Families who entertain at home need one piece of dining-room furniture that keeps cutlery, table linen and crockery by the table, and gives them a surface to serve from. We want a free-standing wooden sideboard with six drawers and two cupboard doors. It must match dining tables in cherry with gloss black details. The doors are what people will notice first, so they should carry a decoration worked in the wood itself. Parents want to lock the cupboards.

It stands against a wall in a heated room, dry in winter and damp in summer. Two people carry it in. Children will pull at it.

The maker is a small cabinetmaking shop. Its machines work a board from one face at a time, and its solid cherry comes up to 200 mm wide.

| Subject | Target or limit |
|---|---|
| Volume | 150 a year |
| Width | up to 2,000 mm |
| Depth, handles included | up to 650 mm |
| Height of the top | 850 to 1,100 mm |
| Mass, empty | up to 110 kg |
| Loads, spread | top 50 kg; each shelf 25 kg; each cupboard floor 20 kg; each drawer 10 kg |
| Shelf sag, loaded | up to 3 mm |
| Largest dish in the cupboards | 400 mm across |
| Folded linen, in any drawer | 250 mm wide |
| Drawer travel | at least 400 mm |
| Force to open a loaded drawer | up to 40 N |
| Door opening | at least 90° |
| Gaps round the fronts | up to 4 mm as delivered; nothing binds in any season |
| Stability | stands empty with everything open; stays up with all drawers loaded and open and a 25 kg child on one |
| Works cost | up to €1,800 |

**Design reasoning**

**Six drawers, two doors, one wall**

The loads are modest. The hard cases are the seasons, which move solid cherry about 1.1% across its grain, and the child on an open drawer.

I first try all six drawers in a row over two cupboards. Even at the full 2,000 mm width, the fronts come at a pitch of about 303 mm. Take off an 18 mm partition, 26 mm of slides and 24 mm of drawer walls, and 235 mm is left inside. The linen needs 250. So I choose three bays: a wide drawer over a door at each side, and a stack of one shallow and three deep drawers in the middle. The middle fronts are 340 mm wide and their boxes 275 mm inside.

The top is 1,800 x 555 mm and stands 953 mm high. All fronts lie in one plane inside a mitred cherry surround, 65 mm wide with a crowned face. The doors are 634 x 540 mm. Every gap is 3 mm.

**A case that stays still**

A solid cherry side, 510 mm deep, would move 5.6 mm through the year against the back and surround glued to it. It would also need three boards glued together. Cherry-faced plywood stays still and costs less, so sides, partitions and bottom are 18 mm plywood, with solid lippings where an edge shows. Panels of 25 mm would add about 11 kg (2.4 m² x 7 mm x 650 kg/m³), and mass is already tight. The back and the dust decks under the wide drawers are 6 mm.

The bottom alone, spanning 1,714 mm between the sides, would sag about 11 mm under the 40 kg of crockery on the two cupboard floors. So a cherry brace stands under each partition and carries it to the base. Each cupboard floor then spans 676 mm and sags about 0.4 mm. The base itself spans 1,630 mm between its front glides and 1,710 mm between the rear ones, and its sag is still to be worked out. If that eats up the gaps, each brace needs a foot.

The top is 19 mm MDF, because gloss black shows any grain beneath it, and because its rounded edges can be lacquered without a lipping. Even if it spanned the 1,714 mm between the sides on its own, 50 kg spread over it would stress it by only 500 N x 1,714 mm / 8 / 33,400 mm³ = 3.2 MPa, where MDF breaks at about 20. The price is mass: about 14 kg for this piece. At 25 mm it would weigh 1.0 m² x 6 mm x 750 kg/m³ = 4.5 kg more, and the cabinet would come to about 113 kg, 3 kg over its limit. The screws that hold the top from below are 35 mm long, as 40 mm ones would end only 1 mm under the gloss.

**Drawers that come right out**

Waxed wooden runners must keep about a third of the box inside. A case at the full 650 mm depth takes a box of 585 mm at most, which then comes out 390 mm. That misses 400. I buy 450 mm full-extension ball slides, soft-closing and rated 35 kg a pair.

Slides want an exact width: the box may be 0 to 1 mm under nominal, and I set it 0.5 under. The wide drawers must pass inside the surround, so their outer slides need a bearer standing 57.5 mm off the side. In solid cherry, across the grain, that would move 0.6 mm and could bind the drawer. I lay plywood flat instead. The partitions need plywood calibrated to 0.2 mm.

In the top row, slides are screwed to both faces of each partition. Their screws go in 13 mm from each side of an 18 mm board, so I set the small drawer's slides 16 mm lower.

The boxes are 12 mm plywood with tongued corners and 6 mm bottoms in grooves. The fronts are solid cherry, 18 mm thick. The tallest is 178 mm, so one board makes it. Its four screws lie on one level line, and it swells freely above and below them. They pass through 8 mm holes under 16 mm washers, which lets each front shift 2 mm each way before it is tightened. The pulls are cast brass bows.

**Doors worth looking at**

A solid panel 412 mm high would move 4.5 mm, and the frame's grooves leave 4 mm in all. It also couldn't show grain in several directions. So each panel is 6 mm plywood with nine leaves of 0.6 mm cherry veneer: two crossing bands and four fields, parted by open 1.5 mm seams. I estimate that a bare back would let the panel bow about 5 mm in dry air, which is still to be tested. Behind every leaf I therefore lay its twin with the same grain. The panel is 7.2 mm thick in a 7.4 mm groove, and the frame's mitres are dowelled.

Bought 110° cup hinges hide behind the outer stiles. A door of about 2.7 kg pulls on them with only 26 N x 304 / 340 = 23 N. A 25 kg child on its free edge adds 245 N x 621 / 340 = 447 N, and the hinges' hold against that has yet to be calculated. Cherry fillers, 47 mm thick, bring the hinge plates level with the opening.

A knob beside a keyhole would be one more brass piece to buy and fit. I let the key be the handle: once turned, its bit bears behind the lock's front plate, so pulling the key pulls the door. The bolt travels 10 mm and ends 6 mm behind a brass strike plate, so parents can lock the cupboards. Two rubber buffers on the partition stop the door.

The shelf is 440 mm deep and lies behind the filler. It is 672.5 mm long and the way in is 629.5, so it goes in tilted. At 15 mm thick it sags 5 x 250 x 676³ / (384 x 8,000 x 118,000) = 1.1 mm.

**Against tipping**

With everything open, I estimate that the empty cabinet keeps 145 N m in hand about its front glides. The loaded drawers take 600 N x 0.201 m = 121 N m, and the child 245 N x 0.446 m = 109 N m. That is 85 N m too much, so the cabinet must be tied to the wall. Two webbing straps at the rear see 85 / 0.534 = 159 N between them, and each is rated 1,000 N. A 25 mm hole in the back, behind each wide drawer, lets the fitter reach the strap's lower eye.

**Making and assembling 150 a year**

Panels are sawn and then housed and bored on the router, mostly from one face. Surround, cornice and door frames are mouldings, each of one section, mitred and bored in jigs. The black base mouldings and floor trims are separate strips, so nothing needs masking. The plinth front has an arch routed between its feet. Veneers are laser cut, taped together and pressed on both faces at once. Pulls and escutcheons are investment cast, and strike plates laser cut. Slides, hinges, locks with keys, shelf supports, straps, glides, buffers, dowels and screws are bought.

Lippings, braces, fillers, bearers and slides go onto their loose panels first. Partitions, decks and sides then join the bottom, followed by the surround and the back. The top arrives with cornice and rear rail already screwed on from below. The base moulding is screwed under the case, and the case is set on the plinth. Straps, shelves, doors and keys follow, then the drawers, whose fronts are set to even gaps.

**Check against the brief**

The model that follows still has drawer slides rated 35 kg a pair. The stronger ones asked for below hold up its release.

- Width, depth and height: met, at 1,800, 568 (from the strap screws to the keys) and 953 mm.
- Mass: not shown. I calculate about 108 kg with the 35 kg slides, but wood's density varies by more than the margin. Much of it is the 18 mm plywood, about 28 kg, and the MDF top; these must get lighter if the stronger slides take it past 110. Drawers and shelves come out for carrying, which leaves two people about 84 kg; the buyer must say if that will do. The scales must confirm the mass with the stronger slides in.
- Loads on top, shelves, floors and drawers: met by calculation for top, shelves and floors; the drawers' 10 kg is within the slides' rating. All are to be proved by a load test.
- Shelf sag: met, 1.1 mm when new and about 2.4 with its own weight and creep, against 3.
- 400 mm dish: met, on 440 mm shelves.
- 250 mm linen: met, 275 mm in the narrowest drawer.
- Drawer travel: met, 450 mm.
- Opening force: to be tested, as I don't know the force of the soft-close springs.
- Door opening: met, 110°. The door clears the surround by only about 1.5 mm, to be checked on the first cabinet.
- Gaps: met as delivered, 3 mm. Two deep fronts set in dry air can close theirs by 2 mm, which leaves 1. Whether anything binds also hangs on the base's sag.
- Stability: missed with a child on an open drawer, as the 35 kg slides are too weak for that; the child case also needs both straps fixed to a sound wall. Standing empty rests on my estimate and is to be tested.
- Works cost: not costed. Materials, bought parts and shop hours must be added up before release; the hours will also show whether 150 a year can be made. Plywood panels and bought fittings help it; the fixed pulls that the doors still need will add to it.

Two weak spots remain. The slides lose about a quarter of their rating on the wide drawers, leaving 26 kg: ample for 10 kg of cutlery, but a child may bend them. Ratings are for a spread load, and a child on the front edge has about twice the leverage. With 10 kg inside, that asks for 10 + 2 x 25 = 60 kg, and on the wide drawers for a rating of 60 / 0.75 = 80 kg a pair. This is missed, so all six drawers need stronger slides, proved fully open with 10 kg inside and 25 kg on that edge. Their thickness and mass are still to be worked out: thicker ones would narrow the boxes, and the cabinet has only about 1.5 kg left for any extra mass. And a door without its key has nothing to pull. That stays open until each door gets a fixed pull.

design.py (build123d, millimetres) builds the pieces and their assembly, and ends with product, the parts list, where each made piece names the folder of its shop programs. Its other words: bodies: what moves as one, the first standing still; joins: how the copies of a body hold; joints: a tree, each at 0 in the pose drawn; stops: copies that meet at the end of a range; followers: pushed along until they touch; order: each copy with the way it comes from, and how far; show: about six seconds of the product at work; carries: the load of its use; yearly: how many are made in a year; spec: the ratings, loads, sizes and flows of such a product. Part 1 of 2:

FILE: design.py
"""Cherry sideboard with six drawers and two doors. The fronts lie on y = 0."""

import math
from collections import defaultdict, namedtuple

from build123d import *


# Case
WIDTH, DEPTH, HEIGHT = 1750, 530, 810
PANEL, SHELF_T = 18, 15  # sides, partitions and bottom; shelves
THIN = 6  # back, dust decks, door panels and drawer bottoms
HOUSING, REBATE, PLAY = 6, 12, 0.2  # depths of glued joints, and their play
END_PLAY = 0.5  # at each end of a sawn piece that goes between two others
SURROUND_W, SURROUND_T, CROWN = 65, 20, 8
TOP_T, OVERHANG, FLARE, EASE, TOP_CORNER_R = 19, 25, 15, 2, 3
STRIP_W, STRIP_T = 65, 22  # cornice and base moulding
FILLER_W, BEARER_H, REAR_RAIL_W, ACCESS_D = 60, 25, 40, 25
LIPPING = 20  # solid cherry on the front edges of partitions, decks and shelves
SHELF_GAP, SHELF_TILT, SEAT_W, SEAT_L, SEAT_DEPTH = 2, 23, 12, 16, 4  # the supports sit in seats under the shelf
PIN_D, PIN_L, PIN_INSET, PIN_Z, PIN_PITCH, LEDGE = 5, 8, 37, 408, 32, 4.5  # shelf supports, 32 mm system

# Plinth
BAND_OUT, PLINTH_OUT, BAND_R = 10, 8, 1.5
PLINTH_H, PLINTH_T = 65, 25
FOOT_X, ARCH_X, ARCH_H = 690, 648, 28
ARCH_R = 10  # corners of the arch
TRIM_W, TRIM_T = 60, 12
RAIL_H, BLOCK_L, BLOCK_W, GLIDE_D, GLIDE_T = 35, 60, 40, 20, 3

# Fronts
FRONT_T, FRONT_R, GAP, SEAM = 18, 3, 3, 1
MIDDLE_W, SHALLOW_H, DEEP_H = 340, 131, 178
FRAME_W, RECESS, CROSS_W, LINE_W = 72, 4, 65, 1.5
GROOVE, PANEL_ROOM, VENEER = 10, 2, 0.6
BUFFER_D, BUFFER_PITCH = 6, 460

# Drawer boxes
BOX_L, WALL, TONGUE, DADO, LIP = 454, 12, 6, 5, 10
LOW_BOX, HIGH_BOX = 80, 120
STAGGER = 16  # keeps apart the slides' screws on the two faces of a partition
SLIDE_PLAY = 0.25  # a side: a slide takes a box up to 1 mm narrower than its own sizes give, and none wider
SETTING_HOLE, WASHER_D, WASHER_T, WASHER_HOLE = 8, 16, 1.2, 4.3  # a front shifts 2 mm each way on its box, until its screws clamp it

# Brass fittings
BOW_X, BOW_Z = 62, 28
REED_END, REED_MID, REED_SPREAD = 4.2, 3.2, 0.85  # radii of the two reeds, and how far off centre they lie in radii
RING_W, RING_H, RING_T, RING_PITCH, RING_R = 16.5, 10.5, 6.5, 5.5, 2
PULL_CENTRES, BOSS_D, TAP_D, TAP_DEPTH, CORE_D, CORE_DEPTH = 112, 8, 4, 10, 3.3, 11.2  # M4
OVAL_W, OVAL_H, OVAL_T, RIM_W, RIM_H, BEAD_R, BEADS, OVAL_SCREWS = 24, 64, 1.5, 3, 0.6, 1.2, 40, 48
KEYHOLE_D, KEYWAY_W, KEYWAY_L = 6, 3.5, 9.5
KEY_BOW_W, KEY_BOW_H, KEY_OUT = 34, 20, 24
KEY_TURNED = {-1: 60, 1: 90}  # from the keyway, so that the left and the right key can pull their doors
STRIKE_W, STRIKE_L, STRIKE_T, STRIKE_SCREWS = 17, 66, 2, 48
NOTCH_L, NOTCH_DEPTH = 20, 10  # room for the bolt

# Standard sizes of the bought units: 12.7 mm side-mounted ball slide, 35 mm inset cup hinge, cupboard lock, wall strap
SLIDE_L, SLIDE_T, STROKE, STEEL, BALL, BALL_Z = 450, 12.7, 450, 1.2, 3.5, 7.6
OUTER_H, MIDDLE_H, INNER_H, TRACK_L, CAGE_L = 45, 37.4, 29.8, 441, 198
CASE_HOLES, BOX_HOLES, SLIDE_HOLE = (37, 229, 421), (35, 225, 415), 4.5
CUP_D, CUP_DEPTH, CUP_Z, CUP_SCREWS, CUP_SCREW_Z = 35, 11.5, 26.5, 48, 32.5
PLATE_X, PLATE_SCREWS, PLATE_T, HINGE_HOLE = 37, 32, 5, 4.2
PIVOT, SWING, HINGE_PITCH = (-9.3, 0, 16), 110, 340
LOCK_W, LOCK_H, LOCK_T, BACKSET, LOCK_HOLE = 60, 45, 10, 25, 3.8
LOCK_SCREWS = [(x, y) for x in (-25.5, 25.5) for y in (-14, 19)]
BOLT_W, BOLT_T, BOLT_L, BOLT_RISE, BOLT_Z, THROW, TALON_W = 14, 4, 44, 12, 6.5, 10, 5
KEY_D, BIT_T, BIT_L, KEY_FREE = 5, 2.5, 9, 119  # so many degrees before the keyway and past a full turn, the bit meets the bolt's edge
STRAP_W, STRAP_T, STRAP_EYES, STRAP_HOLE = 20, 1.5, 150, 4.5

# Fixings (screws as diameter, length, pilot hole, clearance hole)
DOWEL_D, DOWEL_L, MITRE_DOWELS, FACE_SHIFT, PULL_HOLE = 8, 30, (24, 47), 4, 4.5
SCREWS = {"Screw 3x16": (3, 16, 2.1, 3.4), "Screw 3x20": (3, 20, 2.1, 3.4),
          "Screw 3.5x16": (3.5, 16, 2.5, 4), "Screw 3.5x25": (3.5, 25, 2.5, 4), "Screw 4x12": (4, 12, 2.8, 4.5),
          "Screw 4x16": (4, 16, 2.8, 4.5), "Screw 4x25": (4, 25, 2.8, 4.5), "Screw 4x35": (4, 35, 2.8, 4.5), "Screw 4x40": (4, 40, 2.8, 4.5),
          "Round-head screw 3.5x16": (3.5, 16, 2.5, 4), "Round-head screw 4x25": (4, 25, 2.8, 4.5), "Brass screw": (2, 10, 1.4, 2.3)}
TOP_SCREWS_X, BASE_SCREWS_X, PLINTH_DOWELS_X = (-740, -260, 260, 740), (-700, -240, 240, 700), (-760, -330, 330, 760)
SIDE_FIXINGS_Y, PLINTH_DOWELS_Y, EDGE_FIXINGS = (90, 275, 460), (130, 420), (-310, 0, 310)
SILL_DOWELS_X, PARTITION_DOWELS_Y, TOP_SCREWS_Y, TOP_SCREW_INSET = (-740, -260, 260, 740), (53, 507), (130, 420), 40
FILLER_DOWELS, BRACE_FIXINGS_Y, BRACE_DOWELS_Y, PLINTH_MITRE_DOWEL = (-100, 100), (42, 502), (100, 460), 19
FOOT_SCREWS_X, GLIDES, FRONT_SCREW_INSET = (730, 790), ((815, 5), (855, 485)), 50

# Worked out
HALF = WIDTH / 2
PLINTH_Z = GLIDE_T + TRIM_T
BAND_Z = PLINTH_Z + PLINTH_H
CASE_Z = BAND_Z + STRIP_T
CASE_TOP, MID_Z = CASE_Z + HEIGHT, CASE_Z + HEIGHT / 2
SIDE_D, INNER_D = DEPTH - SURROUND_T, DEPTH - SURROUND_T - THIN
OPENING_X, INNER_X, PARTITION_X = HALF - SURROUND_W, HALF - PANEL, (MIDDLE_W + GAP) / 2
DOOR_W, DOOR_H = OPENING_X - MIDDLE_W / 2 - 2 * GAP, 3 * DEEP_H + 2 * GAP
DOOR_X, FLOOR_Z = OPENING_X - GAP - DOOR_W / 2, CASE_Z + SURROUND_W
DOOR_Z = FLOOR_Z + GAP + DOOR_H / 2
DECK_Z = DOOR_Z + (DOOR_H + GAP) / 2
ROW_Z = DOOR_Z + (DOOR_H + SHALLOW_H) / 2 + GAP
PARTITION_Z, BAY_X = FLOOR_Z - HOUSING, PARTITION_X + PANEL / 2
BAY_W, BAY_MID = INNER_X - BAY_X, (INNER_X + BAY_X) / 2
WIDE_BOX, NARROW_BOX = [2 * (half - SLIDE_T - SLIDE_PLAY) for half in (DOOR_X - BAY_X, BAY_X - PANEL)]
BEARER_T = INNER_X - (2 * DOOR_X - BAY_X)
PLINTH_IN = PLINTH_T - PLINTH_OUT
LIPPED_Y, LIPPED_D = SURROUND_T + LIPPING, INNER_D - LIPPING
SHELF_Y, SHELF_Z = SURROUND_T + FILLER_W + SHELF_GAP, PIN_Z + LEDGE - SEAT_DEPTH
SHELF_W, SHELF_D = BAY_W - 2 * SHELF_GAP, DEPTH - THIN - SHELF_GAP - SHELF_Y
PANEL_W, PANEL_H = [size - 2 * (FRAME_W - GROOVE + PANEL_ROOM) for size in (DOOR_W, DOOR_H)]
CROSS_ANGLE = math.degrees(math.atan2(DOOR_H - 2 * FRAME_W, DOOR_W - 2 * FRAME_W))
STRIKE_Z, STRAP_Z, BUFFER_T = DOOR_Z + BOLT_RISE, CASE_TOP + STRIP_T / 2, SURROUND_T - FRONT_T
CUP_SEAT, SLIDE_SEAT = [STEEL + d - hole / 2 for d, hole in ((3.5, HINGE_HOLE), (4, SLIDE_HOLE))]  # countersunk heads on sheet
PIN_ROWS = (SHELF_Y + PIN_INSET, SHELF_Y + SHELF_D - PIN_INSET)

# The leaves of veneer on a door: a point in each, the way its grain runs, and how its copies are turned about y and z
LEAVES = {"Long band veneer": ((0, 0), -CROSS_ANGLE, [(0, 0)]),
          "Short band veneer": ((PANEL_W / 4, PANEL_H / 4), CROSS_ANGLE, [(0, 0), (0, 180)]),
          "Side field veneer": ((PANEL_W / 4, 0), 0, [(0, 0), (0, 180)]),
          "Upright field veneer": ((LINE_W, PANEL_H / 4), 90, [(0, 0), (0, 180), (180, 0), (180, 180)])}  # book-matched pairs

# Housings as (x0, y0, x1, y1, depth), on the face of a board that lies flat
SIDE_HOUSINGS = [(0, SURROUND_W - PANEL, SIDE_D, SURROUND_W + PLAY, HOUSING),
                 (0, DECK_Z - CASE_Z, SIDE_D, DECK_Z - CASE_Z + THIN + PLAY, HOUSING),
                 (0, ROW_Z - BEARER_H / 2 - CASE_Z, SIDE_D, ROW_Z + BEARER_H / 2 - CASE_Z + PLAY, HOUSING),
                 (INNER_D, 0, SIDE_D, HEIGHT, REBATE)]
PARTITION_HOUSINGS = [(-LIPPED_D, DECK_Z - PARTITION_Z, 0, DECK_Z - PARTITION_Z + THIN + PLAY, HOUSING)]
LIPPING_HOUSINGS = [(-length / 2, -PANEL / 2, length / 2, PANEL / 2, depth) for length, depth in ((STRIKE_L + 2 * PLAY, STRIKE_T), (NOTCH_L, NOTCH_DEPTH))]
BOTTOM_HOUSINGS = [(x - (PANEL + PLAY) / 2, 0, x + (PANEL + PLAY) / 2, INNER_D, HOUSING) for x in (-PARTITION_X, PARTITION_X)]


def bottom_groove(length, height):
    return [(-length / 2, LIP - height / 2, length / 2, LIP + THIN + PLAY - height / 2, DADO)]


def corner_dadoes(height):
    return [(x - (TONGUE + PLAY) / 2, -height / 2, x + (TONGUE + PLAY) / 2, height / 2, DADO) for x in ((BOX_L + TONGUE) / 2 - WALL, WALL - (BOX_L + TONGUE) / 2)]


def corner_rebates(length, height):
    return [(x, -height / 2, x + DADO, height / 2, WALL - TONGUE) for x in (-length / 2, length / 2 - DADO)]


# Layout: where each copy stands, and what fixes it to its neighbours

UP, DOWN, FRONT, REAR = (0, 0, 1), (0, 0, -1), (0, -1, 0), (0, 1, 0)
Fixing = namedtuple("Fixing", "name kind through into")
AT, BODY, GROUPS, FIXINGS, GLUED, RESTS = {}, {}, {}, [], [], []
JOINTS, FOLLOWERS, STOPS, ASIDE = [], [], [], []
FITTED = defaultdict(list)  # what goes onto a panel on the bench, before the case is glued up
OUT_THE_FRONT = (0, -DEPTH - 2 * OVERHANG, 0)


def named(piece):
    return [name for name in AT if name.rpartition("-")[0] == piece]


def place(piece, at, body="case"):
    name = f"{piece}-{len(named(piece)) + 1}"
    AT[name], BODY[name] = at, body
    return name


def spot(at, way, along=None):
    return Plane(at, x_dir=along, z_dir=way).location


def spots(way, xs, ys, zs):
    return [spot((x, y, z), way) for x in xs for y in ys for z in zs]


def fix(kind, through, into, places):
    """Dowels (placed by their middles), washers, or screws (by their heads)."""
    FIXINGS.extend(Fixing(place(kind, at, BODY[into]), kind, through, into) for at in places)
    if kind == "Dowel":
        GLUED.append((through, into))


def dowel_mitre(member, other, end, offsets=MITRE_DOWELS, heights=(STRIP_T / 2,)):
    s = math.copysign(1, end)
    fix("Dowel", other, member, [AT[member] * spot((end - s * u, u, z), (s, 1, 0)) for u in offsets for z in heights])


def pointing(at, way=UP):
    return [round(v, 4) for v in Axis((0, 0, 0), way).located(at).direction]


def steps(*moves):
    """Each move is a copy, several or a group, and the way it comes from. Its dowels go in before it, its screws after."""
    there, out = set(), []
    for what, way in moves:
        what = [what] if isinstance(what, str) else what
        new = {copy for name in what for copy in GROUPS.get(name, [name])}
        due = [f for f in FIXINGS if {f.through, f.into} & new and {f.through, f.into} & there]
        if dowels := [f.name for f in due if f.kind == "Dowel"]:
            out.append({"put": dowels, "from": way, "travel": DOWEL_L + 10})
        out.append({"put": what, **(way if isinstance(way, dict) else {"from": way, "travel": DEPTH + 2 * OVERHANG} if way else {})})
        screws = defaultdict(list)
        for f in due:
            if f.kind != "Dowel":
                screws[f.kind, tuple(pointing(AT[f.name]))].append(f.name)
        out += [{"put": names, "from": axis, "travel": 50} for (_, axis), names in screws.items()]
        there |= new
    return out


def group(name, *moves):
    ASIDE.append({"group": name, "steps": steps(*moves)})
    GROUPS["@" + name] = [copy for step in ASIDE[-1]["steps"] for put in step["put"] for copy in GROUPS.get(put, [put])]
    return "@" + name


def lip(panel, piece, at):
    """Glues a lipping to the front edge of a panel."""
    lipping = place(piece, at)
    GLUED.append((lipping, panel))
    FITTED[panel].append((lipping, FRONT))
    return lipping


def fitted(panel):
    return group(panel.lower().replace("-", " "), (panel, None), *FITTED[panel])


def mitred_frame(name, pieces, centre, width, height, thick, body="case", panel=None):
    """Four members from the bottom anticlockwise, glued up as two halves that close along a diagonal."""
    a, b, c, d = [place(piece, centre * Rot(0, 0, 90 * i) * Pos(0, -(width if i % 2 else height) / 2), body) for i, piece in enumerate(pieces)]
    for member, other, end in ((a, b, width / 2), (b, c, height / 2), (c, d, width / 2), (a, d, -width / 2)):
        dowel_mitre(member, other, end, heights=[thick / 2])
    half = group(name + " half", (c, None), (d, pointing(AT[c], (1, 1, 0))))
    closing = pointing(centre, (-1, 1, 0))
    return (a, b, c, d), [(a, None), (b, pointing(centre, (1, 1, 0))), *([(panel, closing)] if panel else []), (half, closing)]


def mitred_band(pieces, out, z, **dowels):
    """A front member and its two returns, which stand so far out from the case."""
    front = place(pieces[0], Pos(0, -out, z))
    returns = {s: place(piece, Pos(s * (HALF + out), -out, z) * Rot(0, 0, 90 * s)) for s, piece in zip((-1, 1), pieces[1:])}
    for s in returns:
        dowel_mitre(front, returns[s], s * (HALF + out), **dowels)
    return front, returns, [(front, None), *[(returns[s], (s, 1, 0)) for s in returns]]


# Case, surround, cornice and plinth
HANDS = {-1: "Left", 1: "Right"}
top = place("Top", Pos(0, -OVERHANG, CASE_TOP + STRIP_T))
top_rail = place("Top rail", Pos(0, DEPTH - REAR_RAIL_W, CASE_TOP))
bottom = place("Bottom", Pos(0, SURROUND_T, FLOOR_Z - PANEL))
back = place("Back", spot((0, DEPTH - THIN, MID_Z), REAR, (1, 0, 0)))
base_rail = place("Base rail", Pos(0, DEPTH - REAR_RAIL_W, BAND_Z))
plinth_rail = place("Plinth rail", Pos(0, DEPTH - PLINTH_T, BAND_Z - RAIL_H))
(sill, right_upright, head, left_upright), surround_moves = mitred_frame(
    "surround", ["Surround bottom rail", "Surround upright", "Surround top rail", "Surround upright"],
    spot((0, SURROUND_T, MID_Z), FRONT, (1, 0, 0)), WIDTH, HEIGHT, SURROUND_T)
cornice, cornice_returns, cornice_moves = mitred_band(["Front cornice", "Left cornice", "Right cornice"], 0, CASE_TOP)
band, band_returns, band_moves = mitred_band(["Front base moulding", "Left base moulding", "Right base moulding"], BAND_OUT, BAND_Z)
plinth, plinth_returns, plinth_moves = mitred_band(["Front plinth", "Left plinth", "Right plinth"], PLINTH_OUT, PLINTH_Z,
                                                   offsets=[PLINTH_MITRE_DOWEL], heights=[PLINTH_H / 4, 3 * PLINTH_H / 4])

fix("Dowel", sill, bottom, spots(FRONT, SILL_DOWELS_X, [SURROUND_T], [FLOOR_Z - PANEL / 2]))
fix("Dowel", band, plinth, spots(UP, PLINTH_DOWELS_X, [PLINTH_IN - PLINTH_T / 2], [BAND_Z]))
fix("Dowel", base_rail, plinth_rail, spots(UP, BASE_SCREWS_X, [DEPTH - PLINTH_T / 2], [BAND_Z]))
fix("Screw 4x40", band, sill, spots(DOWN, BASE_SCREWS_X, [SURROUND_T / 2], [BAND_Z]))
fix("Screw 3x20", back, bottom, spots(REAR, [-BAY_MID, 0, BAY_MID], [DEPTH], [FLOOR_Z - PANEL / 2]))
for rail, y in ((cornice, TOP_SCREW_INSET), (top_rail, DEPTH - REAR_RAIL_W / 2)):
    fix("Screw 4x35", rail, top, spots(DOWN, TOP_SCREWS_X, [y], [CASE_TOP]))
GLUED += [(band, sill), (cornice, head), (back, bottom)]  # the glued mouldings stiffen the front, so that it doesn't sag onto the doors
plinth_moves += [(plinth_rail, REAR), (base_rail, UP)]
for x in (-PARTITION_X, PARTITION_X):  # a brace under each partition stands on the plinth, front and rear
    brace = place("Brace", Pos(x, SURROUND_T + END_PLAY, CASE_Z))
    fix("Screw 4x40", band, brace, [spot((x, BRACE_FIXINGS_Y[0], BAND_Z), DOWN)])
    fix("Dowel", base_rail, brace, [spot((x, BRACE_FIXINGS_Y[1], CASE_Z), UP)])
    fix("Dowel", brace, bottom, spots(UP, [x], BRACE_DOWELS_Y, [FLOOR_Z - PANEL - FACE_SHIFT]))  # they place the brace; the partition covers their holes
    FITTED[bottom].append((brace, DOWN))

# What stands at each end
partitions, bearers, panel_moves, fitting_moves = {}, {}, [(bottom, None)], []

for s, hand in HANDS.items():
    inward, outward, side_x = (-s, 0, 0), (s, 0, 0), s * (HALF - PANEL / 2)
    side = place(f"{hand} side", spot((s * HALF, SURROUND_T, CASE_Z), inward, (0, -s, 0)))
    partition = partitions[s] = place(f"{hand} partition", spot((s * (BAY_X - PANEL), LIPPED_Y, PARTITION_Z), outward, (0, s, 0)))
    lipping = lip(partition, "Partition lipping", spot((s * PARTITION_X, LIPPED_Y, STRIKE_Z), FRONT, UP))
    deck = place("Deck", Pos(s * BAY_MID, LIPPED_Y, DECK_Z))
    lip(deck, "Deck lipping", Pos(s * BAY_MID, SURROUND_T, DECK_Z))
    filler = place("Filler", spot((s * INNER_X, SURROUND_T + FILLER_W / 2, FLOOR_Z), inward, (0, -s, 0)))
    bearer = bearers[s] = place("Slide bearer", Pos(s * (INNER_X + HOUSING), SURROUND_T + CASE_HOLES[1], ROW_Z - BEARER_H / 2) * Rot(0, 0, 90 * s))
    upright = left_upright if s < 0 else right_upright
    fix("Dowel", filler, side, [AT[filler] * Pos(0, DOOR_H / 2 + y, FACE_SHIFT) for y in FILLER_DOWELS])
    fix("Dowel", upright, side, spots(FRONT, [side_x], [SURROUND_T], [MID_Z + z for z in EDGE_FIXINGS]))
    fix("Dowel", head, lipping, spots(FRONT, [s * PARTITION_X], [SURROUND_T], [CASE_TOP - SURROUND_W / 2]))
    fix("Dowel", cornice_returns[s], side, spots(UP, [side_x], SIDE_FIXINGS_Y, [CASE_TOP]))
    fix("Screw 4x35", cornice_returns[s], top, spots(DOWN, [s * (HALF - TOP_SCREW_INSET)], TOP_SCREWS_Y, [CASE_TOP]))
    for rail, y in zip((cornice, top_rail), PARTITION_DOWELS_Y):
        fix("Dowel", rail, partition, [spot((s * PARTITION_X, y, CASE_TOP), UP)])
    fix("Screw 4x40", band_returns[s], side, spots(DOWN, [side_x], SIDE_FIXINGS_Y, [BAND_Z]))
    fix("Dowel", band_returns[s], plinth_returns[s], spots(UP, [s * (HALF - PLINTH_IN + PLINTH_T / 2)], PLINTH_DOWELS_Y, [BAND_Z]))
    for panel, x in ((side, INNER_X + REBATE / 2), (partition, PARTITION_X)):
        fix("Screw 3x20", back, panel, spots(REAR, [s * x], [DEPTH], [MID_Z + z for z in EDGE_FIXINGS]))
    GLUED += [(bottom, side), (bottom, partition), (deck, side), (deck, partition), (deck, back), (filler, upright),
              (bearer, side), (back, side), (back, partition), (plinth_rail, plinth_returns[s])]
    FITTED[side] = FITTED[bearer] = [(filler, inward), (bearer, inward)]  # the bearer's slide comes with the side
    panel_moves += [(partition, UP), (deck, outward), (side, outward)]

    # Against tipping, the strap hangs taut; on site, with the wide drawer out, its lower eye is screwed to the wall through a hole in the back
    strap = place("Wall strap", spot((s * BAY_MID, DEPTH, STRAP_Z), REAR, DOWN))
    fix("Round-head screw 4x25", strap, top_rail, [AT[strap] * Pos(0, 0, STRAP_T)])
    fitting_moves.append((strap, REAR))

    # Foot blocks, black floor trims and glides
    blocks = [place("Foot block", Pos(s * (HALF - PLINTH_IN - BLOCK_L / 2), y, PLINTH_Z)) for y in (PLINTH_IN, DEPTH - PLINTH_T - BLOCK_W)]
    corner = Pos(s * (HALF + BAND_OUT), -BAND_OUT, GLIDE_T + TRIM_T / 2)
    foot_trim, side_trim = place(f"{hand} foot trim", corner), place(f"{hand} side trim", corner * Rot(0, 0, 90 * s))
    fix("Screw 4x25", foot_trim, plinth, spots(DOWN, [s * x for x in FOOT_SCREWS_X], [PLINTH_IN - PLINTH_T / 2], [GLIDE_T]))
    fix("Screw 4x25", side_trim, plinth_returns[s], spots(DOWN, [s * (HALF - PLINTH_IN + PLINTH_T / 2)], SIDE_FIXINGS_Y, [GLIDE_T]))
    GLUED += [(blocks[0], plinth), (blocks[1], plinth_rail), *[(block, plinth_returns[s]) for block in blocks],
              (foot_trim, plinth), (foot_trim, blocks[0]), (side_trim, plinth_returns[s]), (side_trim, blocks[1])]
    plinth_moves += [(blocks, DOWN), (foot_trim, DOWN), (side_trim, DOWN)]
    for trim, (x, y) in zip((foot_trim, side_trim), GLIDES):
        glide = place("Glide", spot((s * x, y, GLIDE_T), DOWN))
        fix("Screw 4x12", glide, trim, [AT[glide] * Pos(0, 0, GLIDE_T - 0.5)])
        plinth_moves.append((glide, DOWN))

    # The shelf goes in tilted, past the filler, and drops behind it onto its supports
    shelf = place("Shelf", Pos(s * BAY_MID, SHELF_Y + LIPPING, SHELF_Z))
    lip(shelf, "Shelf lipping", Pos(s * BAY_MID, SHELF_Y, SHELF_Z))
    for x, way in ((INNER_X, inward), (BAY_X, outward)):
        pins = [place("Shelf support", spot((s * x, y, PIN_Z), way, (0, way[0], 0))) for y in PIN_ROWS]
        RESTS += [(shelf, pin) for pin in pins]
        fitting_moves.append((pins, {"path": [Vector(way) * SURROUND_W, OUT_THE_FRONT]}))
    fitting_moves.append((fitted(shelf), {"turn": {"at": (s * (INNER_X - SHELF_GAP), 0, SHELF_Z + SHELF_T), "axis": (0, s, 0), "angle": SHELF_TILT},
                                          "path": [(-s * (INNER_X - OPENING_X), 0, 0), OUT_THE_FRONT]}))

    # Door and hinges; the right door is the left one turned upside down
    door = f"{hand.lower()} door"
    centre = spot((s * DOOR_X, FRONT_T, DOOR_Z), FRONT, inward)
    door_panel = place("Door panel", centre * Pos(0, 0, FRONT_T - RECESS - PLAY - VENEER - THIN), door)
    # Behind each leaf lies its twin, with the same grain, so that the panel stays flat
    leaves, backing = [[place(piece, AT[door_panel] * Pos(0, 0, level) * Rot(0, y, z + grain), door) for piece, (_, grain, turns) in LEAVES.items() for y, z in turns]
                       for level in (THIN + VENEER / 2, -VENEER / 2)]
    marquetry = group(door + " panel", (door_panel, None), *[(leaf, FRONT) for leaf in leaves], *[(leaf, REAR) for leaf in backing])
    members, door_moves = mitred_frame(door, ["Door rail", "Lock stile", "Door rail", "Hinge stile"], centre, DOOR_W, DOOR_H, FRONT_T, door, marquetry)
    rail_a, lock_stile, rail_b, hinge_stile = members
    GLUED += [(door_panel, leaf) for leaf in leaves + backing]
    GLUED += zip(backing[-6:], (lock_stile, hinge_stile, rail_b, rail_a, rail_b, rail_a))  # the fields behind are glued into the groove
    for z in (DOOR_Z - HINGE_PITCH / 2, DOOR_Z + HINGE_PITCH / 2):
        at = spot((s * OPENING_X, FRONT_T, z), inward, REAR)
        plate, arm, cup = place("Hinge plate", at), place("Hinge arm", at), place("Hinge cup", at, door)
        fix("Screw 3.5x16", cup, hinge_stile, [at * spot((CUP_SEAT, y, CUP_SCREW_Z), (1, 0, 0)) for y in (-CUP_SCREWS / 2, CUP_SCREWS / 2)])
        fix("Screw 3.5x25", plate, filler, [at * Pos(PLATE_X, y, PLATE_T) for y in (-PLATE_SCREWS / 2, PLATE_SCREWS / 2)])
        door_moves.append(([cup, arm], REAR))  # the arm comes with the door, and slides onto its plate
        fitting_moves.append((plate, FRONT))
    JOINTS.append({"name": door, "type": "hinge", "on": "case", "moves": door, "at": (at * Pos(PIVOT)).position, "axis": (0, 0, s), "range": [0, SWING], "holds_by": [arm, cup]})
    buffers = [place("Door buffer", spot((s * (BAY_X + DOOR_X - DOOR_W / 2) / 2, SURROUND_T, DOOR_Z + z), REAR)) for z in (-BUFFER_PITCH / 2, BUFFER_PITCH / 2)]
    GLUED += [(buffer, lipping) for buffer in buffers]
    STOPS.append({"joint": door, "at": 0, "between": [lock_stile, buffers[0]]})

    # A left-hand and a right-hand lock, each with its keyway down and its bolt above the key
    key_x, turned_by = s * (DOOR_X - (DOOR_W - FRAME_W) / 2), KEY_TURNED[s]
    at = spot((key_x, FRONT_T, DOOR_Z), REAR, (0, 0, -s))
    lock = place("Lock case" if s < 0 else "Right lock case", at, door)
    bolt = place("Lock bolt", spot((key_x, FRONT_T + BOLT_Z, DOOR_Z), (0, -s, 0), UP), door + " bolt")
    key = place("Key", spot(at.position, REAR, UP) * Rot(0, 0, -s * turned_by), door + " key")
    fix("Round-head screw 3.5x16", lock, lock_stile, [at * Pos(x, y, STEEL) for x, y in LOCK_SCREWS])
    oval = place("Escutcheon", spot((key_x, 0, DOOR_Z), FRONT, (1, 0, 0)), door)
    fix("Brass screw", oval, lock_stile, [AT[oval] * Pos(0, y, OVAL_T) for y in (-OVAL_SCREWS / 2, OVAL_SCREWS / 2)])
    strike = place("Strike plate", spot((s * PARTITION_X, SURROUND_T + STRIKE_T, STRIKE_Z), FRONT, (1, 0, 0)))
    fix("Screw 3x16", strike, lipping, [AT[strike] * Pos(0, y, STRIKE_T) for y in (-STRIKE_SCREWS / 2, STRIKE_SCREWS / 2)])
    fitting_moves += [(strike, FRONT), (buffers, FRONT), (group(door, *door_moves, ([lock, bolt], REAR), (oval, FRONT)), FRONT),
                      (key, {"turn": {"at": at.position, "axis": (0, -s, 0), "angle": -turned_by}, "from": FRONT, "travel": 60})]
    # Over the top of its turn the bit enters the bolt's talon and throws it; the lock's sprung lever holds it at either end, and the key comes out
    JOINTS += [{"name": door + " key", "type": "hinge", "on": door, "moves": door + " key", "at": at.position, "axis": (0, -s, 0),
                "range": [-KEY_FREE - turned_by, 360 + KEY_FREE - turned_by]},
               {"name": door + " bolt", "type": "slide", "on": door, "moves": door + " bolt", "at": (AT[bolt] * Pos(BOLT_RISE, BACKSET, 0)).position, "axis": inward,
                "range": [0, THROW], "holds_by": [bolt, lock]}]
    FOLLOWERS.append({"joint": door + " bolt", "between": [bolt, key], "pushed": True})

# Drawers: size, middle of the front, how far the box lies above it, and what carries the left and right slide
DRAWER_SIZES = {"Wide": (DOOR_W, SHALLOW_H, WIDE_BOX, LOW_BOX), "Small": (MIDDLE_W, SHALLOW_H, NARROW_BOX, LOW_BOX), "Deep": (MIDDLE_W, DEEP_H, NARROW_BOX, HIGH_BOX)}
DRAWERS = {"left drawer": ("Wide", -DOOR_X, ROW_Z, 0, bearers[-1], partitions[-1]),
           "right drawer": ("Wide", DOOR_X, ROW_Z, 0, partitions[1], bearers[1]),
           "drawer 1": ("Small", 0, ROW_Z, -STAGGER, *partitions.values()),
           **{f"drawer {2 + i}": ("Deep", 0, DOOR_Z + (1 - i) * (DEEP_H + GAP), 0, *partitions.values()) for i in range(3)}}
for drawer, (size, x, z, rise, *carriers) in DRAWERS.items():
    box_w, box_h = DRAWER_SIZES[size][2:]
    box = Pos(x, FRONT_T + BOX_L / 2, z + rise)
    front = place(f"{size} drawer front", spot((x, FRONT_T, z), FRONT, (1, 0, 0)), drawer)
    pull = place("Pull", AT[front] * Pos(0, 0, FRONT_T), drawer)
    near = place(f"{size} box front", box * spot((0, -BOX_L / 2, 0), REAR, (-1, 0, 0)), drawer)
    far = place(f"{size} box back", box * spot((0, BOX_L / 2, 0), FRONT, (1, 0, 0)), drawer)
    floor = place("Wide box bottom" if box_w == WIDE_BOX else "Narrow box bottom", box * Pos(0, 0, LIP - box_h / 2), drawer)
    walls = [place("Low box side" if box_h == LOW_BOX else "High box side", box * spot((s * box_w / 2, 0, 0), (-s, 0, 0), (0, -s, 0)), drawer) for s in HANDS]
    GLUED += [(wall, piece) for wall in walls for piece in (near, far, floor)] + [(floor, near), (floor, far)]
    for kind, into, reach in (("Round-head screw 4x25", front, box_w / 2 - FRONT_SCREW_INSET), ("Pull screw", pull, PULL_CENTRES / 2)):
        seats = spots(REAR, [x - reach, x + reach], [FRONT_T + WALL], [z])
        fix("Washer", near, into, seats)
        fix(kind, near, into, [seat * Pos(0, 0, WASHER_T) for seat in seats])
    moves = [(walls[0], None), *[(piece, (1, 0, 0)) for piece in (near, far, floor, walls[1])], (front, FRONT), (pull, FRONT)]
    rails = [f"{drawer} {hand.lower()} rail" for hand in HANDS.values()]
    for s, wall, carrier, rail in zip(HANDS, walls, carriers, rails):
        at = spot((x + s * (box_w / 2 + SLIDE_PLAY + SLIDE_T), SURROUND_T, z + rise), (-s, 0, 0), FRONT)
        outer, middle = place("Slide case rail", at), place("Slide middle rail", at, rail)
        inner = place("Slide drawer rail", at * Pos(0, 0, SLIDE_PLAY), drawer)
        fix("Screw 4x25" if carrier in bearers.values() else "Screw 4x16", outer, carrier, [at * Pos(-u, 0, SLIDE_SEAT) for u in CASE_HOLES])
        fix("Screw 4x12", inner, wall, [AT[inner] * spot((-u, 0, SLIDE_T - SLIDE_SEAT), DOWN) for u in BOX_HOLES])  # 16 long would come through the wall
        moves.append((inner, (s, 0, 0)))
        FITTED[carrier].append(([outer, middle], (-s, 0, 0)))
        run = {"type": "slide", "at": (at * Pos(0, 0, SLIDE_T / 2)).position, "axis": FRONT, "range": [0, STROKE / 2]}
        JOINTS.append({"name": rail, "on": "case", "moves": rail, **run, **({"after": {rails[1]: STROKE / 2}} if s < 0 else {})})
        STOPS.append({"joint": rail, "at": STROKE / 2, "between": [middle, outer]})
    JOINTS.append({"name": drawer, "on": rails[1], "moves": drawer, **run})
    STOPS.append({"joint": drawer, "at": STROKE / 2, "between": [inner, middle]})
    fitting_moves.append((group(drawer, *moves), FRONT))

crown = group("top", (top, None), (group("cornice", *cornice_moves), DOWN), (top_rail, DOWN))
case = group("case", *[(fitted(panel), way) for panel, way in panel_moves], (group("surround", *surround_moves), FRONT),
             (back, REAR), (crown, UP), (group("base moulding", *band_moves), DOWN))
ORDER = steps((group("plinth", *plinth_moves), None), (case, UP), *fitting_moves)


# Features that many pieces share

CORNER, EDGE, FLAT = (Align.MIN,) * 3, (Align.CENTER, Align.MIN, Align.MIN), (Align.CENTER, Align.CENTER, Align.MIN)


def seen_from(copy, places):
    return Locations(*[AT[copy].inverse() * at for at in places])


def bore(copy):
    """The dowel holes, pilot holes and countersunk clearance holes of a copy's fixings."""
    for f in FIXINGS:
        if copy in (f.through, f.into):
            with seen_from(copy, [AT[f.name]]):
                if f.kind == "Dowel":
                    Cylinder(DOWEL_D / 2, DOWEL_L + 2, mode=Mode.SUBTRACT)
                elif f.kind == "Washer" and copy == f.through:
                    Hole(SETTING_HOLE / 2, WALL)
                elif f.kind in SCREWS:
                    d, length, pilot, clear = SCREWS[f.kind]
                    if copy == f.into:
                        Hole(pilot / 2, length + 0.5)
                    else:
                        CounterSinkHole(clear / 2, d, length, 90)


def house(housings, face):
    for x0, y0, x1, y1, depth in housings:
        with Locations((x0, y0, face - depth)):
            Box(x1 - x0, y1 - y0, depth, align=CORNER, mode=Mode.SUBTRACT)


def shelf_holes(copy, x, way):
    with seen_from(copy, spots(way, [x], PIN_ROWS, [PIN_Z + i * PIN_PITCH for i in (-1, 0, 1)])):
        Cylinder(PIN_D / 2, 2 * (PIN_L + 2), mode=Mode.SUBTRACT)


def board(copy, length, width, thick, align=EDGE):
    with BuildPart() as part:
        Box(length, width, thick, align=align)
        bore(copy)
    return part.part


def moulding(section, start, end, mitres=(-1, 1)):
    """A length of section along x, its outer edge on y = 0, mitred at its start (-1), its end (1) or both."""
    with BuildPart() as part:
        with BuildSketch(Plane.YZ.offset(start - FLARE * (-1 in mitres))):
            add(section)
        extrude(amount=end - start + FLARE * len(mitres))
        for s in mitres:
            split(bisect_by=Plane((start if s < 0 else end, 0, 0), z_dir=(-s, -1, 0)))
    return part.part


def strip(copy, section, start, end, mitres=(-1, 1)):
    with BuildPart() as part:
        add(moulding(section, start, end, mitres))
        bore(copy)
    return part.part


# Case

def top_outline():
    with BuildSketch() as outline:
        RectangleRounded(WIDTH + 2 * OVERHANG, DEPTH + OVERHANG, TOP_CORNER_R, align=EDGE[:2])
    return outline.sketch


def make_top():
    with BuildPart() as part:
        with BuildSketch():
            add(top_outline())
        extrude(amount=TOP_T)
        fillet(part.edges().filter_by(Plane.XY), EASE)
        bore("Top-1")
    return part.part


def cornice_section():
    with BuildSketch() as section:
        Polygon((0, 0), (STRIP_W, 0), (STRIP_W, STRIP_T), (-FLARE, STRIP_T), (-FLARE, STRIP_T - EASE), align=None)
    return section.sketch


def make_front_cornice():
    return strip("Front cornice-1", cornice_section(), -HALF, HALF)


def make_left_cornice():
    return strip("Left cornice-1", cornice_section(), -DEPTH, 0, [1])


def make_right_cornice():
    return mirror(make_left_cornice(), Plane.YZ)

def make_top_rail():
    return board("Top rail-1", WIDTH - 2 * (STRIP_W + END_PLAY), REAR_RAIL_W, STRIP_T)


def make_left_side():
    with BuildPart() as part:
        Box(SIDE_D, HEIGHT, PANEL, align=CORNER)
        house(SIDE_HOUSINGS, PANEL)
        shelf_holes("Left side-1", -INNER_X, (1, 0, 0))
        bore("Left side-1")
    return part.part


def make_right_side():
    return mirror(make_left_side(), Plane.YZ)


def make_left_partition():
    with BuildPart() as part:
        Box(LIPPED_D, CASE_TOP - PARTITION_Z, PANEL, align=(Align.MAX, Align.MIN, Align.MIN))
        house(PARTITION_HOUSINGS, PANEL)
        shelf_holes("Left partition-1", -BAY_X, (-1, 0, 0))
        bore("Left partition-1")
    return part.part


def make_right_partition():
    return mirror(make_left_partition(), Plane.YZ)


def make_partition_lipping():  # the strike plate is let in flush, over a notch for the bolt
    with BuildPart() as part:
        with Locations((PARTITION_Z - STRIKE_Z, 0, 0)):
            Box(CASE_TOP - PARTITION_Z, PANEL, LIPPING, align=(Align.MIN, Align.CENTER, Align.MIN))
        house(LIPPING_HOUSINGS, LIPPING)
        bore("Partition lipping-1")
    return part.part


def make_bottom():
    with BuildPart() as part:
        Box(2 * (INNER_X + HOUSING - END_PLAY), INNER_D, PANEL, align=EDGE)
        house(BOTTOM_HOUSINGS, PANEL)
        bore("Bottom-1")
    return part.part


def make_deck():
    return board("Deck-1", BAY_W + 2 * (HOUSING - END_PLAY), LIPPED_D, THIN)


def make_deck_lipping():
    return board("Deck lipping-1", BAY_W - 2 * END_PLAY, LIPPING, THIN)


def make_back():  # with a hole in front of each wall strap's lower eye
    with BuildPart() as part:
        add(board("Back-1", 2 * (INNER_X + REBATE - END_PLAY), HEIGHT - 2 * END_PLAY, THIN, FLAT))
        with seen_from("Back-1", spots(REAR, [-BAY_MID, BAY_MID], [DEPTH], [STRAP_Z - STRAP_EYES])):
            Hole(ACCESS_D / 2, THIN)
    return part.part


def shelf_seats():
    return [(s * SHELF_W / 2, y - SHELF_Y - LIPPING) for s in (-1, 1) for y in PIN_ROWS]


def make_shelf():
    with BuildPart() as part:
        Box(SHELF_W, SHELF_D - LIPPING, SHELF_T, align=EDGE)
        with BuildSketch():
            with Locations(*shelf_seats()):
                SlotOverall(2 * SEAT_L, SEAT_W)
        extrude(amount=SEAT_DEPTH, mode=Mode.SUBTRACT)
    return part.part


def shelf_lipping_section():
    with BuildSketch() as section:
        Rectangle(LIPPING, SHELF_T, align=Align.MIN)
        fillet(section.vertices().group_by(Axis.X)[0], EASE)
    return section.sketch


def make_shelf_lipping():
    return moulding(shelf_lipping_section(), -SHELF_W / 2, SHELF_W / 2, [])


def make_filler():  # brings the hinges level with the opening
    return board("Filler-1", FILLER_W, DECK_Z - FLOOR_Z - END_PLAY, INNER_X - OPENING_X)


def make_slide_bearer():  # plywood laid flat, so that the drawer's room doesn't change with the seasons
    return board("Slide bearer-1", 2 * CASE_HOLES[1], BEARER_T + HOUSING, BEARER_H)


def surround_section():
    with BuildSketch() as section:
        with BuildLine():
            Polyline((0, SURROUND_T), (0, 0), (SURROUND_W, 0), (SURROUND_W, SURROUND_T))
            ThreePointArc((SURROUND_W, SURROUND_T), (SURROUND_W / 2, SURROUND_T + CROWN), (0, SURROUND_T))
        make_face()
    return section.sketch


def surround_member(copy, length):
    with BuildPart() as part:
        add(moulding(surround_section(), -length / 2, length / 2))
        chamfer(part.edges().filter_by(GeomType.ELLIPSE), SEAM)
        bore(copy)
    return part.part


def make_surround_upright():
    return surround_member("Surround upright-1", HEIGHT)


def make_surround_top_rail():
    return surround_member("Surround top rail-1", WIDTH)


def make_surround_bottom_rail():
    return surround_member("Surround bottom rail-1", WIDTH)


# Plinth

def band_section():
    with BuildSketch() as section:
        RectangleRounded(STRIP_W, STRIP_T, BAND_R, align=Align.MIN)
    return section.sketch


def make_front_base_moulding():
    return strip("Front base moulding-1", band_section(), -HALF - BAND_OUT, HALF + BAND_OUT)


def make_left_base_moulding():
    return strip("Left base moulding-1", band_section(), -DEPTH - BAND_OUT, 0, [1])


def make_right_base_moulding():
    return mirror(make_left_base_moulding(), Plane.YZ)


def make_base_rail():
    return board("Base rail-1", 2 * (HALF + BAND_OUT - STRIP_W - END_PLAY), REAR_RAIL_W, STRIP_T)


def plinth_section():
    with BuildSketch() as section:
        Rectangle(PLINTH_T, PLINTH_H, align=Align.MIN)
    return section.sketch


def arch_outline():
    with BuildSketch() as arch:
        with BuildLine():
            TangentArc((FOOT_X, 0), (ARCH_X, ARCH_H), tangent=(-1, 0))
            Polyline((ARCH_X, ARCH_H), (-ARCH_X, ARCH_H))
            TangentArc((-FOOT_X, 0), (-ARCH_X, ARCH_H), tangent=(1, 0))
            Polyline((-FOOT_X, 0), (-FOOT_X - ARCH_H, 0), (-FOOT_X - ARCH_H, -ARCH_H), (FOOT_X + ARCH_H, -ARCH_H), (FOOT_X + ARCH_H, 0), (FOOT_X, 0))
        make_face()
        fillet(arch.vertices().group_by(Axis.Y)[-1], ARCH_R)
    return arch.sketch


def make_front_plinth():
    with BuildPart() as part:
        add(moulding(plinth_section(), -HALF - PLINTH_OUT, HALF + PLINTH_OUT))
        with BuildSketch(Plane.XZ):
            add(arch_outline())
        extrude(amount=PLINTH_T, both=True, mode=Mode.SUBTRACT)
        bore("Front plinth-1")
    return part.part


def make_left_plinth():
    with BuildPart() as part:
        add(moulding(plinth_section(), -DEPTH - PLINTH_OUT, 0, [1]))
        with Locations((-DEPTH - PLINTH_OUT, PLINTH_T - REBATE, 0)):  # rebate for the rail
            Box(PLINTH_T, REBATE, PLINTH_H, align=CORNER, mode=Mode.SUBTRACT)
        bore("Left plinth-1")
    return part.part


def make_right_plinth():
    return mirror(make_left_plinth(), Plane.YZ)


def make_plinth_rail():
    return board("Plinth rail-1", 2 * (HALF - PLINTH_IN + REBATE), PLINTH_T, RAIL_H)


def make_brace():
    return board("Brace-1", PLINTH_T, INNER_D - 2 * END_PLAY, SURROUND_W - PANEL)


def make_foot_block():
    return board("Foot block-1", BLOCK_L, BLOCK_W, PLINTH_H)


def trim_section():
    with BuildSketch() as section:
        RectangleRounded(TRIM_W, TRIM_T, BAND_R, align=(Align.MIN, Align.CENTER))
    return section.sketch


def make_left_side_trim():
    return strip("Left side trim-1", trim_section(), -DEPTH - BAND_OUT, 0, [1])


def make_right_side_trim():
    return mirror(make_left_side_trim(), Plane.YZ)


def make_left_foot_trim():
    length = HALF + BAND_OUT - FOOT_X
    with BuildPart() as part:
        add(strip("Left foot trim-1", trim_section(), 0, length + TRIM_T, [-1]))
        split(bisect_by=Plane((length, 0, TRIM_T / 2), z_dir=(-1, 0, 1)))  # the end carries on the curve of the foot
    return part.part


def make_right_foot_trim():
    return mirror(make_left_foot_trim(), Plane.YZ)


# Doors

def door_section():
    with BuildSketch() as section:
        Rectangle(FRAME_W, FRONT_T, align=Align.MIN)
        outer, inner = section.vertices().group_by(Axis.Y)[-1].sort_by(Axis.X)
        fillet(outer, FRONT_R)
        fillet(section.vertices().sort_by_distance(inner)[0], EASE)
        with Locations((FRAME_W, FRONT_T - RECESS)):
            Rectangle(GROOVE, THIN + 2 * VENEER + PLAY, align=Align.MAX, mode=Mode.SUBTRACT)
    return section.sketch


def door_member(copy, length):
    with BuildPart() as part:
        add(moulding(door_section(), -length / 2, length / 2))
        for s in (-1, 1):  # the mitres show as fine V seams
            split(bisect_by=Plane((s * length / 2, 0, FRONT_T - SEAM), z_dir=(-s, -1, -math.sqrt(2))))
        bore(copy)
    return part.part


def make_door_rail():
    return door_member("Door rail-1", DOOR_W)


def make_hinge_stile():
    with BuildPart() as part:
        add(door_member("Hinge stile-1", DOOR_H))
        with Locations(*[(x, CUP_Z - GAP, 0) for x in (-HINGE_PITCH / 2, HINGE_PITCH / 2)]):  # for 35 mm hinge cups
            Cylinder(CUP_D / 2, CUP_DEPTH + 1, align=FLAT, mode=Mode.SUBTRACT)
    return part.part


def key_slot():  # passes the key's bit
    with BuildSketch() as slot:
        with Locations((0, FRAME_W / 2)):
            SlotCenterToCenter(2 * KEYWAY_L, KEYHOLE_D + 1)
    return slot.sketch


def make_lock_stile():
    with BuildPart() as part:
        add(door_member("Lock stile-1", DOOR_H))
        with BuildSketch():
            add(key_slot())
        extrude(amount=FRONT_T, mode=Mode.SUBTRACT)
    return part.part


def make_door_panel():  # the ground of the marquetry
    return board("Door panel-1", PANEL_W, PANEL_H, THIN, FLAT)


def veneer(piece):
    """A leaf of the marquetry, its grain along x. The falling band runs through, the rising one stops at it, and a fine seam edges both."""
    point, grain, _ = LEAVES[piece]
    with BuildSketch() as pattern:
        Rectangle(PANEL_W, PANEL_H)
        for angle in (CROSS_ANGLE, -CROSS_ANGLE):
            Rectangle(2 * PANEL_W, CROSS_W + LINE_W, rotation=angle, mode=Mode.SUBTRACT)
            Rectangle(2 * PANEL_W, CROSS_W - LINE_W, rotation=angle)
        Rectangle(PANEL_W, PANEL_H, mode=Mode.INTERSECT)
        if piece == "Upright field veneer":
            split(bisect_by=Plane.YZ)
    with BuildPart() as part:
        extrude(next(face for face in pattern.faces() if face.is_inside(point)).rotate(Axis.Z, -grain), VENEER / 2, both=True)
    return part.part


def make_long_band_veneer(): return veneer("Long band veneer")
def make_short_band_veneer(): return veneer("Short band veneer")
def make_side_field_veneer(): return veneer("Side field veneer")
def make_upright_field_veneer(): return veneer("Upright field veneer")


# Drawers

def drawer_front(size):  # two pull screws and two wood screws hold it, on one line so that it can swell
    with BuildPart() as part:
        Box(*DRAWER_SIZES[size][:2], FRONT_T, align=FLAT)
        fillet(part.edges().group_by(Axis.Z)[-1], FRONT_R)
        with GridLocations(PULL_CENTRES, 0, 2, 1):
            Hole(PULL_HOLE / 2)
        bore(f"{size} drawer front-1")
    return part.part


def box_end(size, which):
    width, height = DRAWER_SIZES[size][2:]
    length = width - 2 * (WALL - DADO)
    with BuildPart() as part:
        Box(length, height, WALL, align=FLAT)
        house(bottom_groove(length, height), WALL)
        house(corner_rebates(length, height), WALL - TONGUE)
        if which == "front":
            bore(f"{size} box front-1")
    return part.part


def box_side(copy, height):
    with BuildPart() as part:
        Box(BOX_L, height, WALL, align=FLAT)
        house(bottom_groove(BOX_L, height) + corner_dadoes(height), WALL)
        bore(copy)
    return part.part


def box_bottom(copy, width):
    return board(copy, *[size - 2 * (WALL - DADO + END_PLAY) for size in (width, BOX_L)], THIN, FLAT)


def make_wide_drawer_front(): return drawer_front("Wide")
def make_small_drawer_front(): return drawer_front("Small")
def make_deep_drawer_front(): return drawer_front("Deep")
def make_wide_box_front(): return box_end("Wide", "front")
def make_small_box_front(): return box_end("Small", "front")
def make_deep_box_front(): return box_end("Deep", "front")
def make_wide_box_back(): return box_end("Wide", "back")
def make_small_box_back(): return box_end("Small", "back")
def make_deep_box_back(): return box_end("Deep", "back")
def make_low_box_side(): return box_side("Low box side-1", LOW_BOX)
def make_high_box_side(): return box_side("High box side-1", HIGH_BOX)
def make_wide_box_bottom(): return box_bottom("Wide box bottom-1", WIDE_BOX)
def make_narrow_box_bottom(): return box_bottom("Narrow box bottom-1", NARROW_BOX)


# Brass fittings

def under_bow(width):
    with BuildPart() as part:
        with BuildSketch(Plane.XZ):
            Ellipse(BOW_X, BOW_Z)
        extrude(amount=width / 2, both=True)
    return part.part


def pull_casting():
    """A bow of two reeds that swell toward its feet, bound in the middle by three rings."""
    room = under_bow(RING_W)
    with BuildPart() as part:
        with Locations((-PULL_CENTRES / 2, 0), (PULL_CENTRES / 2, 0)):
            Cylinder(BOSS_D / 2, BOW_Z, align=FLAT)
        add(room, mode=Mode.INTERSECT)
        for degrees in range(0, 181, 10):
            cos, sin = math.cos(math.radians(degrees)), math.sin(math.radians(degrees))
            r = REED_MID + (REED_END - REED_MID) * cos**2
            with BuildSketch(Plane((BOW_X * cos, 0, BOW_Z * sin), x_dir=REAR, z_dir=(-BOW_X * sin, 0, BOW_Z * cos))):
                waist = r * math.sqrt(1 - REED_SPREAD**2)
                with BuildLine():
                    for s in (-1, 1):
                        ThreePointArc((0, s * waist), (s * r * (1 + REED_SPREAD), 0), (0, -s * waist))
                make_face()
        loft()
        with BuildPart(mode=Mode.PRIVATE) as ring:
            with BuildSketch(Plane.YZ):
                SlotOverall(RING_W, RING_H)
            extrude(amount=RING_T / 2, both=True)
            fillet(ring.edges().filter_by(Plane.YZ), RING_R)
        with Locations(*[(i * RING_PITCH, 0, BOW_Z) for i in (-1, 0, 1)]):
            add(ring.part)
    return part.part


def make_pull():
    with BuildPart() as part:
        add(pull_casting())
        with Locations(*spots(DOWN, [-PULL_CENTRES / 2, PULL_CENTRES / 2], [0], [0])):
            Hole(TAP_D / 2, TAP_DEPTH)
            Hole(CORE_D / 2, CORE_DEPTH)
    return part.part


def escutcheon_casting():
    with BuildPart() as part:
        with BuildSketch():
            Ellipse(OVAL_W / 2, OVAL_H / 2)
        extrude(amount=OVAL_T + RIM_H)
        with BuildSketch(Plane.XY.offset(OVAL_T)):  # a sunk field inside the rim, round a raised boss
            Ellipse(OVAL_W / 2 - RIM_W, OVAL_H / 2 - RIM_W)
            Ellipse(KEYHOLE_D, 2 * KEYHOLE_D, mode=Mode.SUBTRACT)
        extrude(amount=RIM_H, mode=Mode.SUBTRACT)
        rim = Edge.make_ellipse((OVAL_W - RIM_W) / 2, (OVAL_H - RIM_W) / 2, Plane.XY.offset(OVAL_T + RIM_H))
        with Locations(*[rim @ (i / BEADS) for i in range(BEADS)]):  # a row of beads on the rim
            Sphere(BEAD_R)
        with BuildSketch():
            Circle(KEYHOLE_D / 2)
            Rectangle(KEYWAY_W, KEYWAY_L, align=(Align.CENTER, Align.MAX))
        extrude(amount=OVAL_T + RIM_H, mode=Mode.SUBTRACT)
    return part.part


def make_escutcheon():
    with BuildPart() as part:
        add(escutcheon_casting())
        bore("Escutcheon-1")
    return part.part


def make_strike_plate():  # the bolt shoots behind it
    with BuildPart() as part:
        with BuildSketch():
            RectangleRounded(STRIKE_W, STRIKE_L, EASE)
        extrude(amount=STRIKE_T)
        bore("Strike plate-1")
    return part.part


# Bought parts

def turned(*profile):
    with BuildPart() as part:
        with BuildSketch(Plane.XZ):
            Polygon(*profile, align=None)
        revolve(axis=Axis.Z)
    return part.part


def make_screw(kind):
    d, length = SCREWS[kind][:2]
    return turned((0, 0), (0, -length), (0.15, -length), (d / 2, 1.2 * d - length), (d / 2, -d / 2), (d, 0))


def make_round_head_screw(kind):
    d, length = SCREWS[kind][:2]
    with BuildPart() as part:
        add(turned((0, 0.7 * d), (0, -length), (0.15, -length), (d / 2, 1.2 * d - length), (d / 2, 0), (d, 0), (d, 0.7 * d)))
        fillet(part.edges().sort_by(Axis.Z)[-1], 0.6 * d)
    return part.part


def make_pull_screw():
    return turned((0, -40), (2, -40), (2, 0), (4, 0), (4, 1.4), (2.4, 3.1), (0, 3.1))


def make_washer():
    return turned((WASHER_HOLE / 2, 0), (WASHER_D / 2, 0), (WASHER_D / 2, WASHER_T), (WASHER_HOLE / 2, WASHER_T))


def make_door_buffer():
    return turned((0, 0), (0, -BUFFER_T), (BUFFER_D / 2 - 0.5, -BUFFER_T), (BUFFER_D / 2, 0))


def make_brass_screw():
    d = SCREWS["Brass screw"][0]
    with BuildPart() as part:
        add(make_screw("Brass screw"))
        Cone(d, d / 2, 0.6, align=FLAT)
        Box(0.5, 2 * d, 0.6, align=FLAT, mode=Mode.SUBTRACT)
    return part.part


def make_dowel():  # without its flutes
    with BuildPart() as part:
        Cylinder(DOWEL_D / 2 - 0.025, DOWEL_L)
        chamfer(part.edges().filter_by(GeomType.CIRCLE), 1)
    return part.part


def make_shelf_support():
    with BuildPart() as part:
        with BuildSketch(Plane.YZ):
            Polygon((LEDGE, 0), (LEDGE, 12), (LEDGE - 2, 12), (LEDGE - 2, 2), (LEDGE - 12, 2), (LEDGE - 12, 0), align=None)
        extrude(amount=5, both=True)
        Cylinder(PIN_D / 2, PIN_L, align=(Align.CENTER, Align.CENTER, Align.MAX))
    return part.part


def make_glide():
    return turned((2.25, 0), (GLIDE_D / 2, 0), (GLIDE_D / 2 - 1, GLIDE_T), (4.5, GLIDE_T), (2.25, GLIDE_T - 2.25))


def make_wall_strap():
    with BuildPart() as part:
        with BuildSketch():
            SlotCenterToCenter(STRAP_EYES, STRAP_W)
            with GridLocations(STRAP_EYES, 0, 2, 1):
                Circle(STRAP_HOLE / 2, mode=Mode.SUBTRACT)
        extrude(amount=STRAP_T)
    return Pos(STRAP_EYES / 2, 0, 0) * part.part
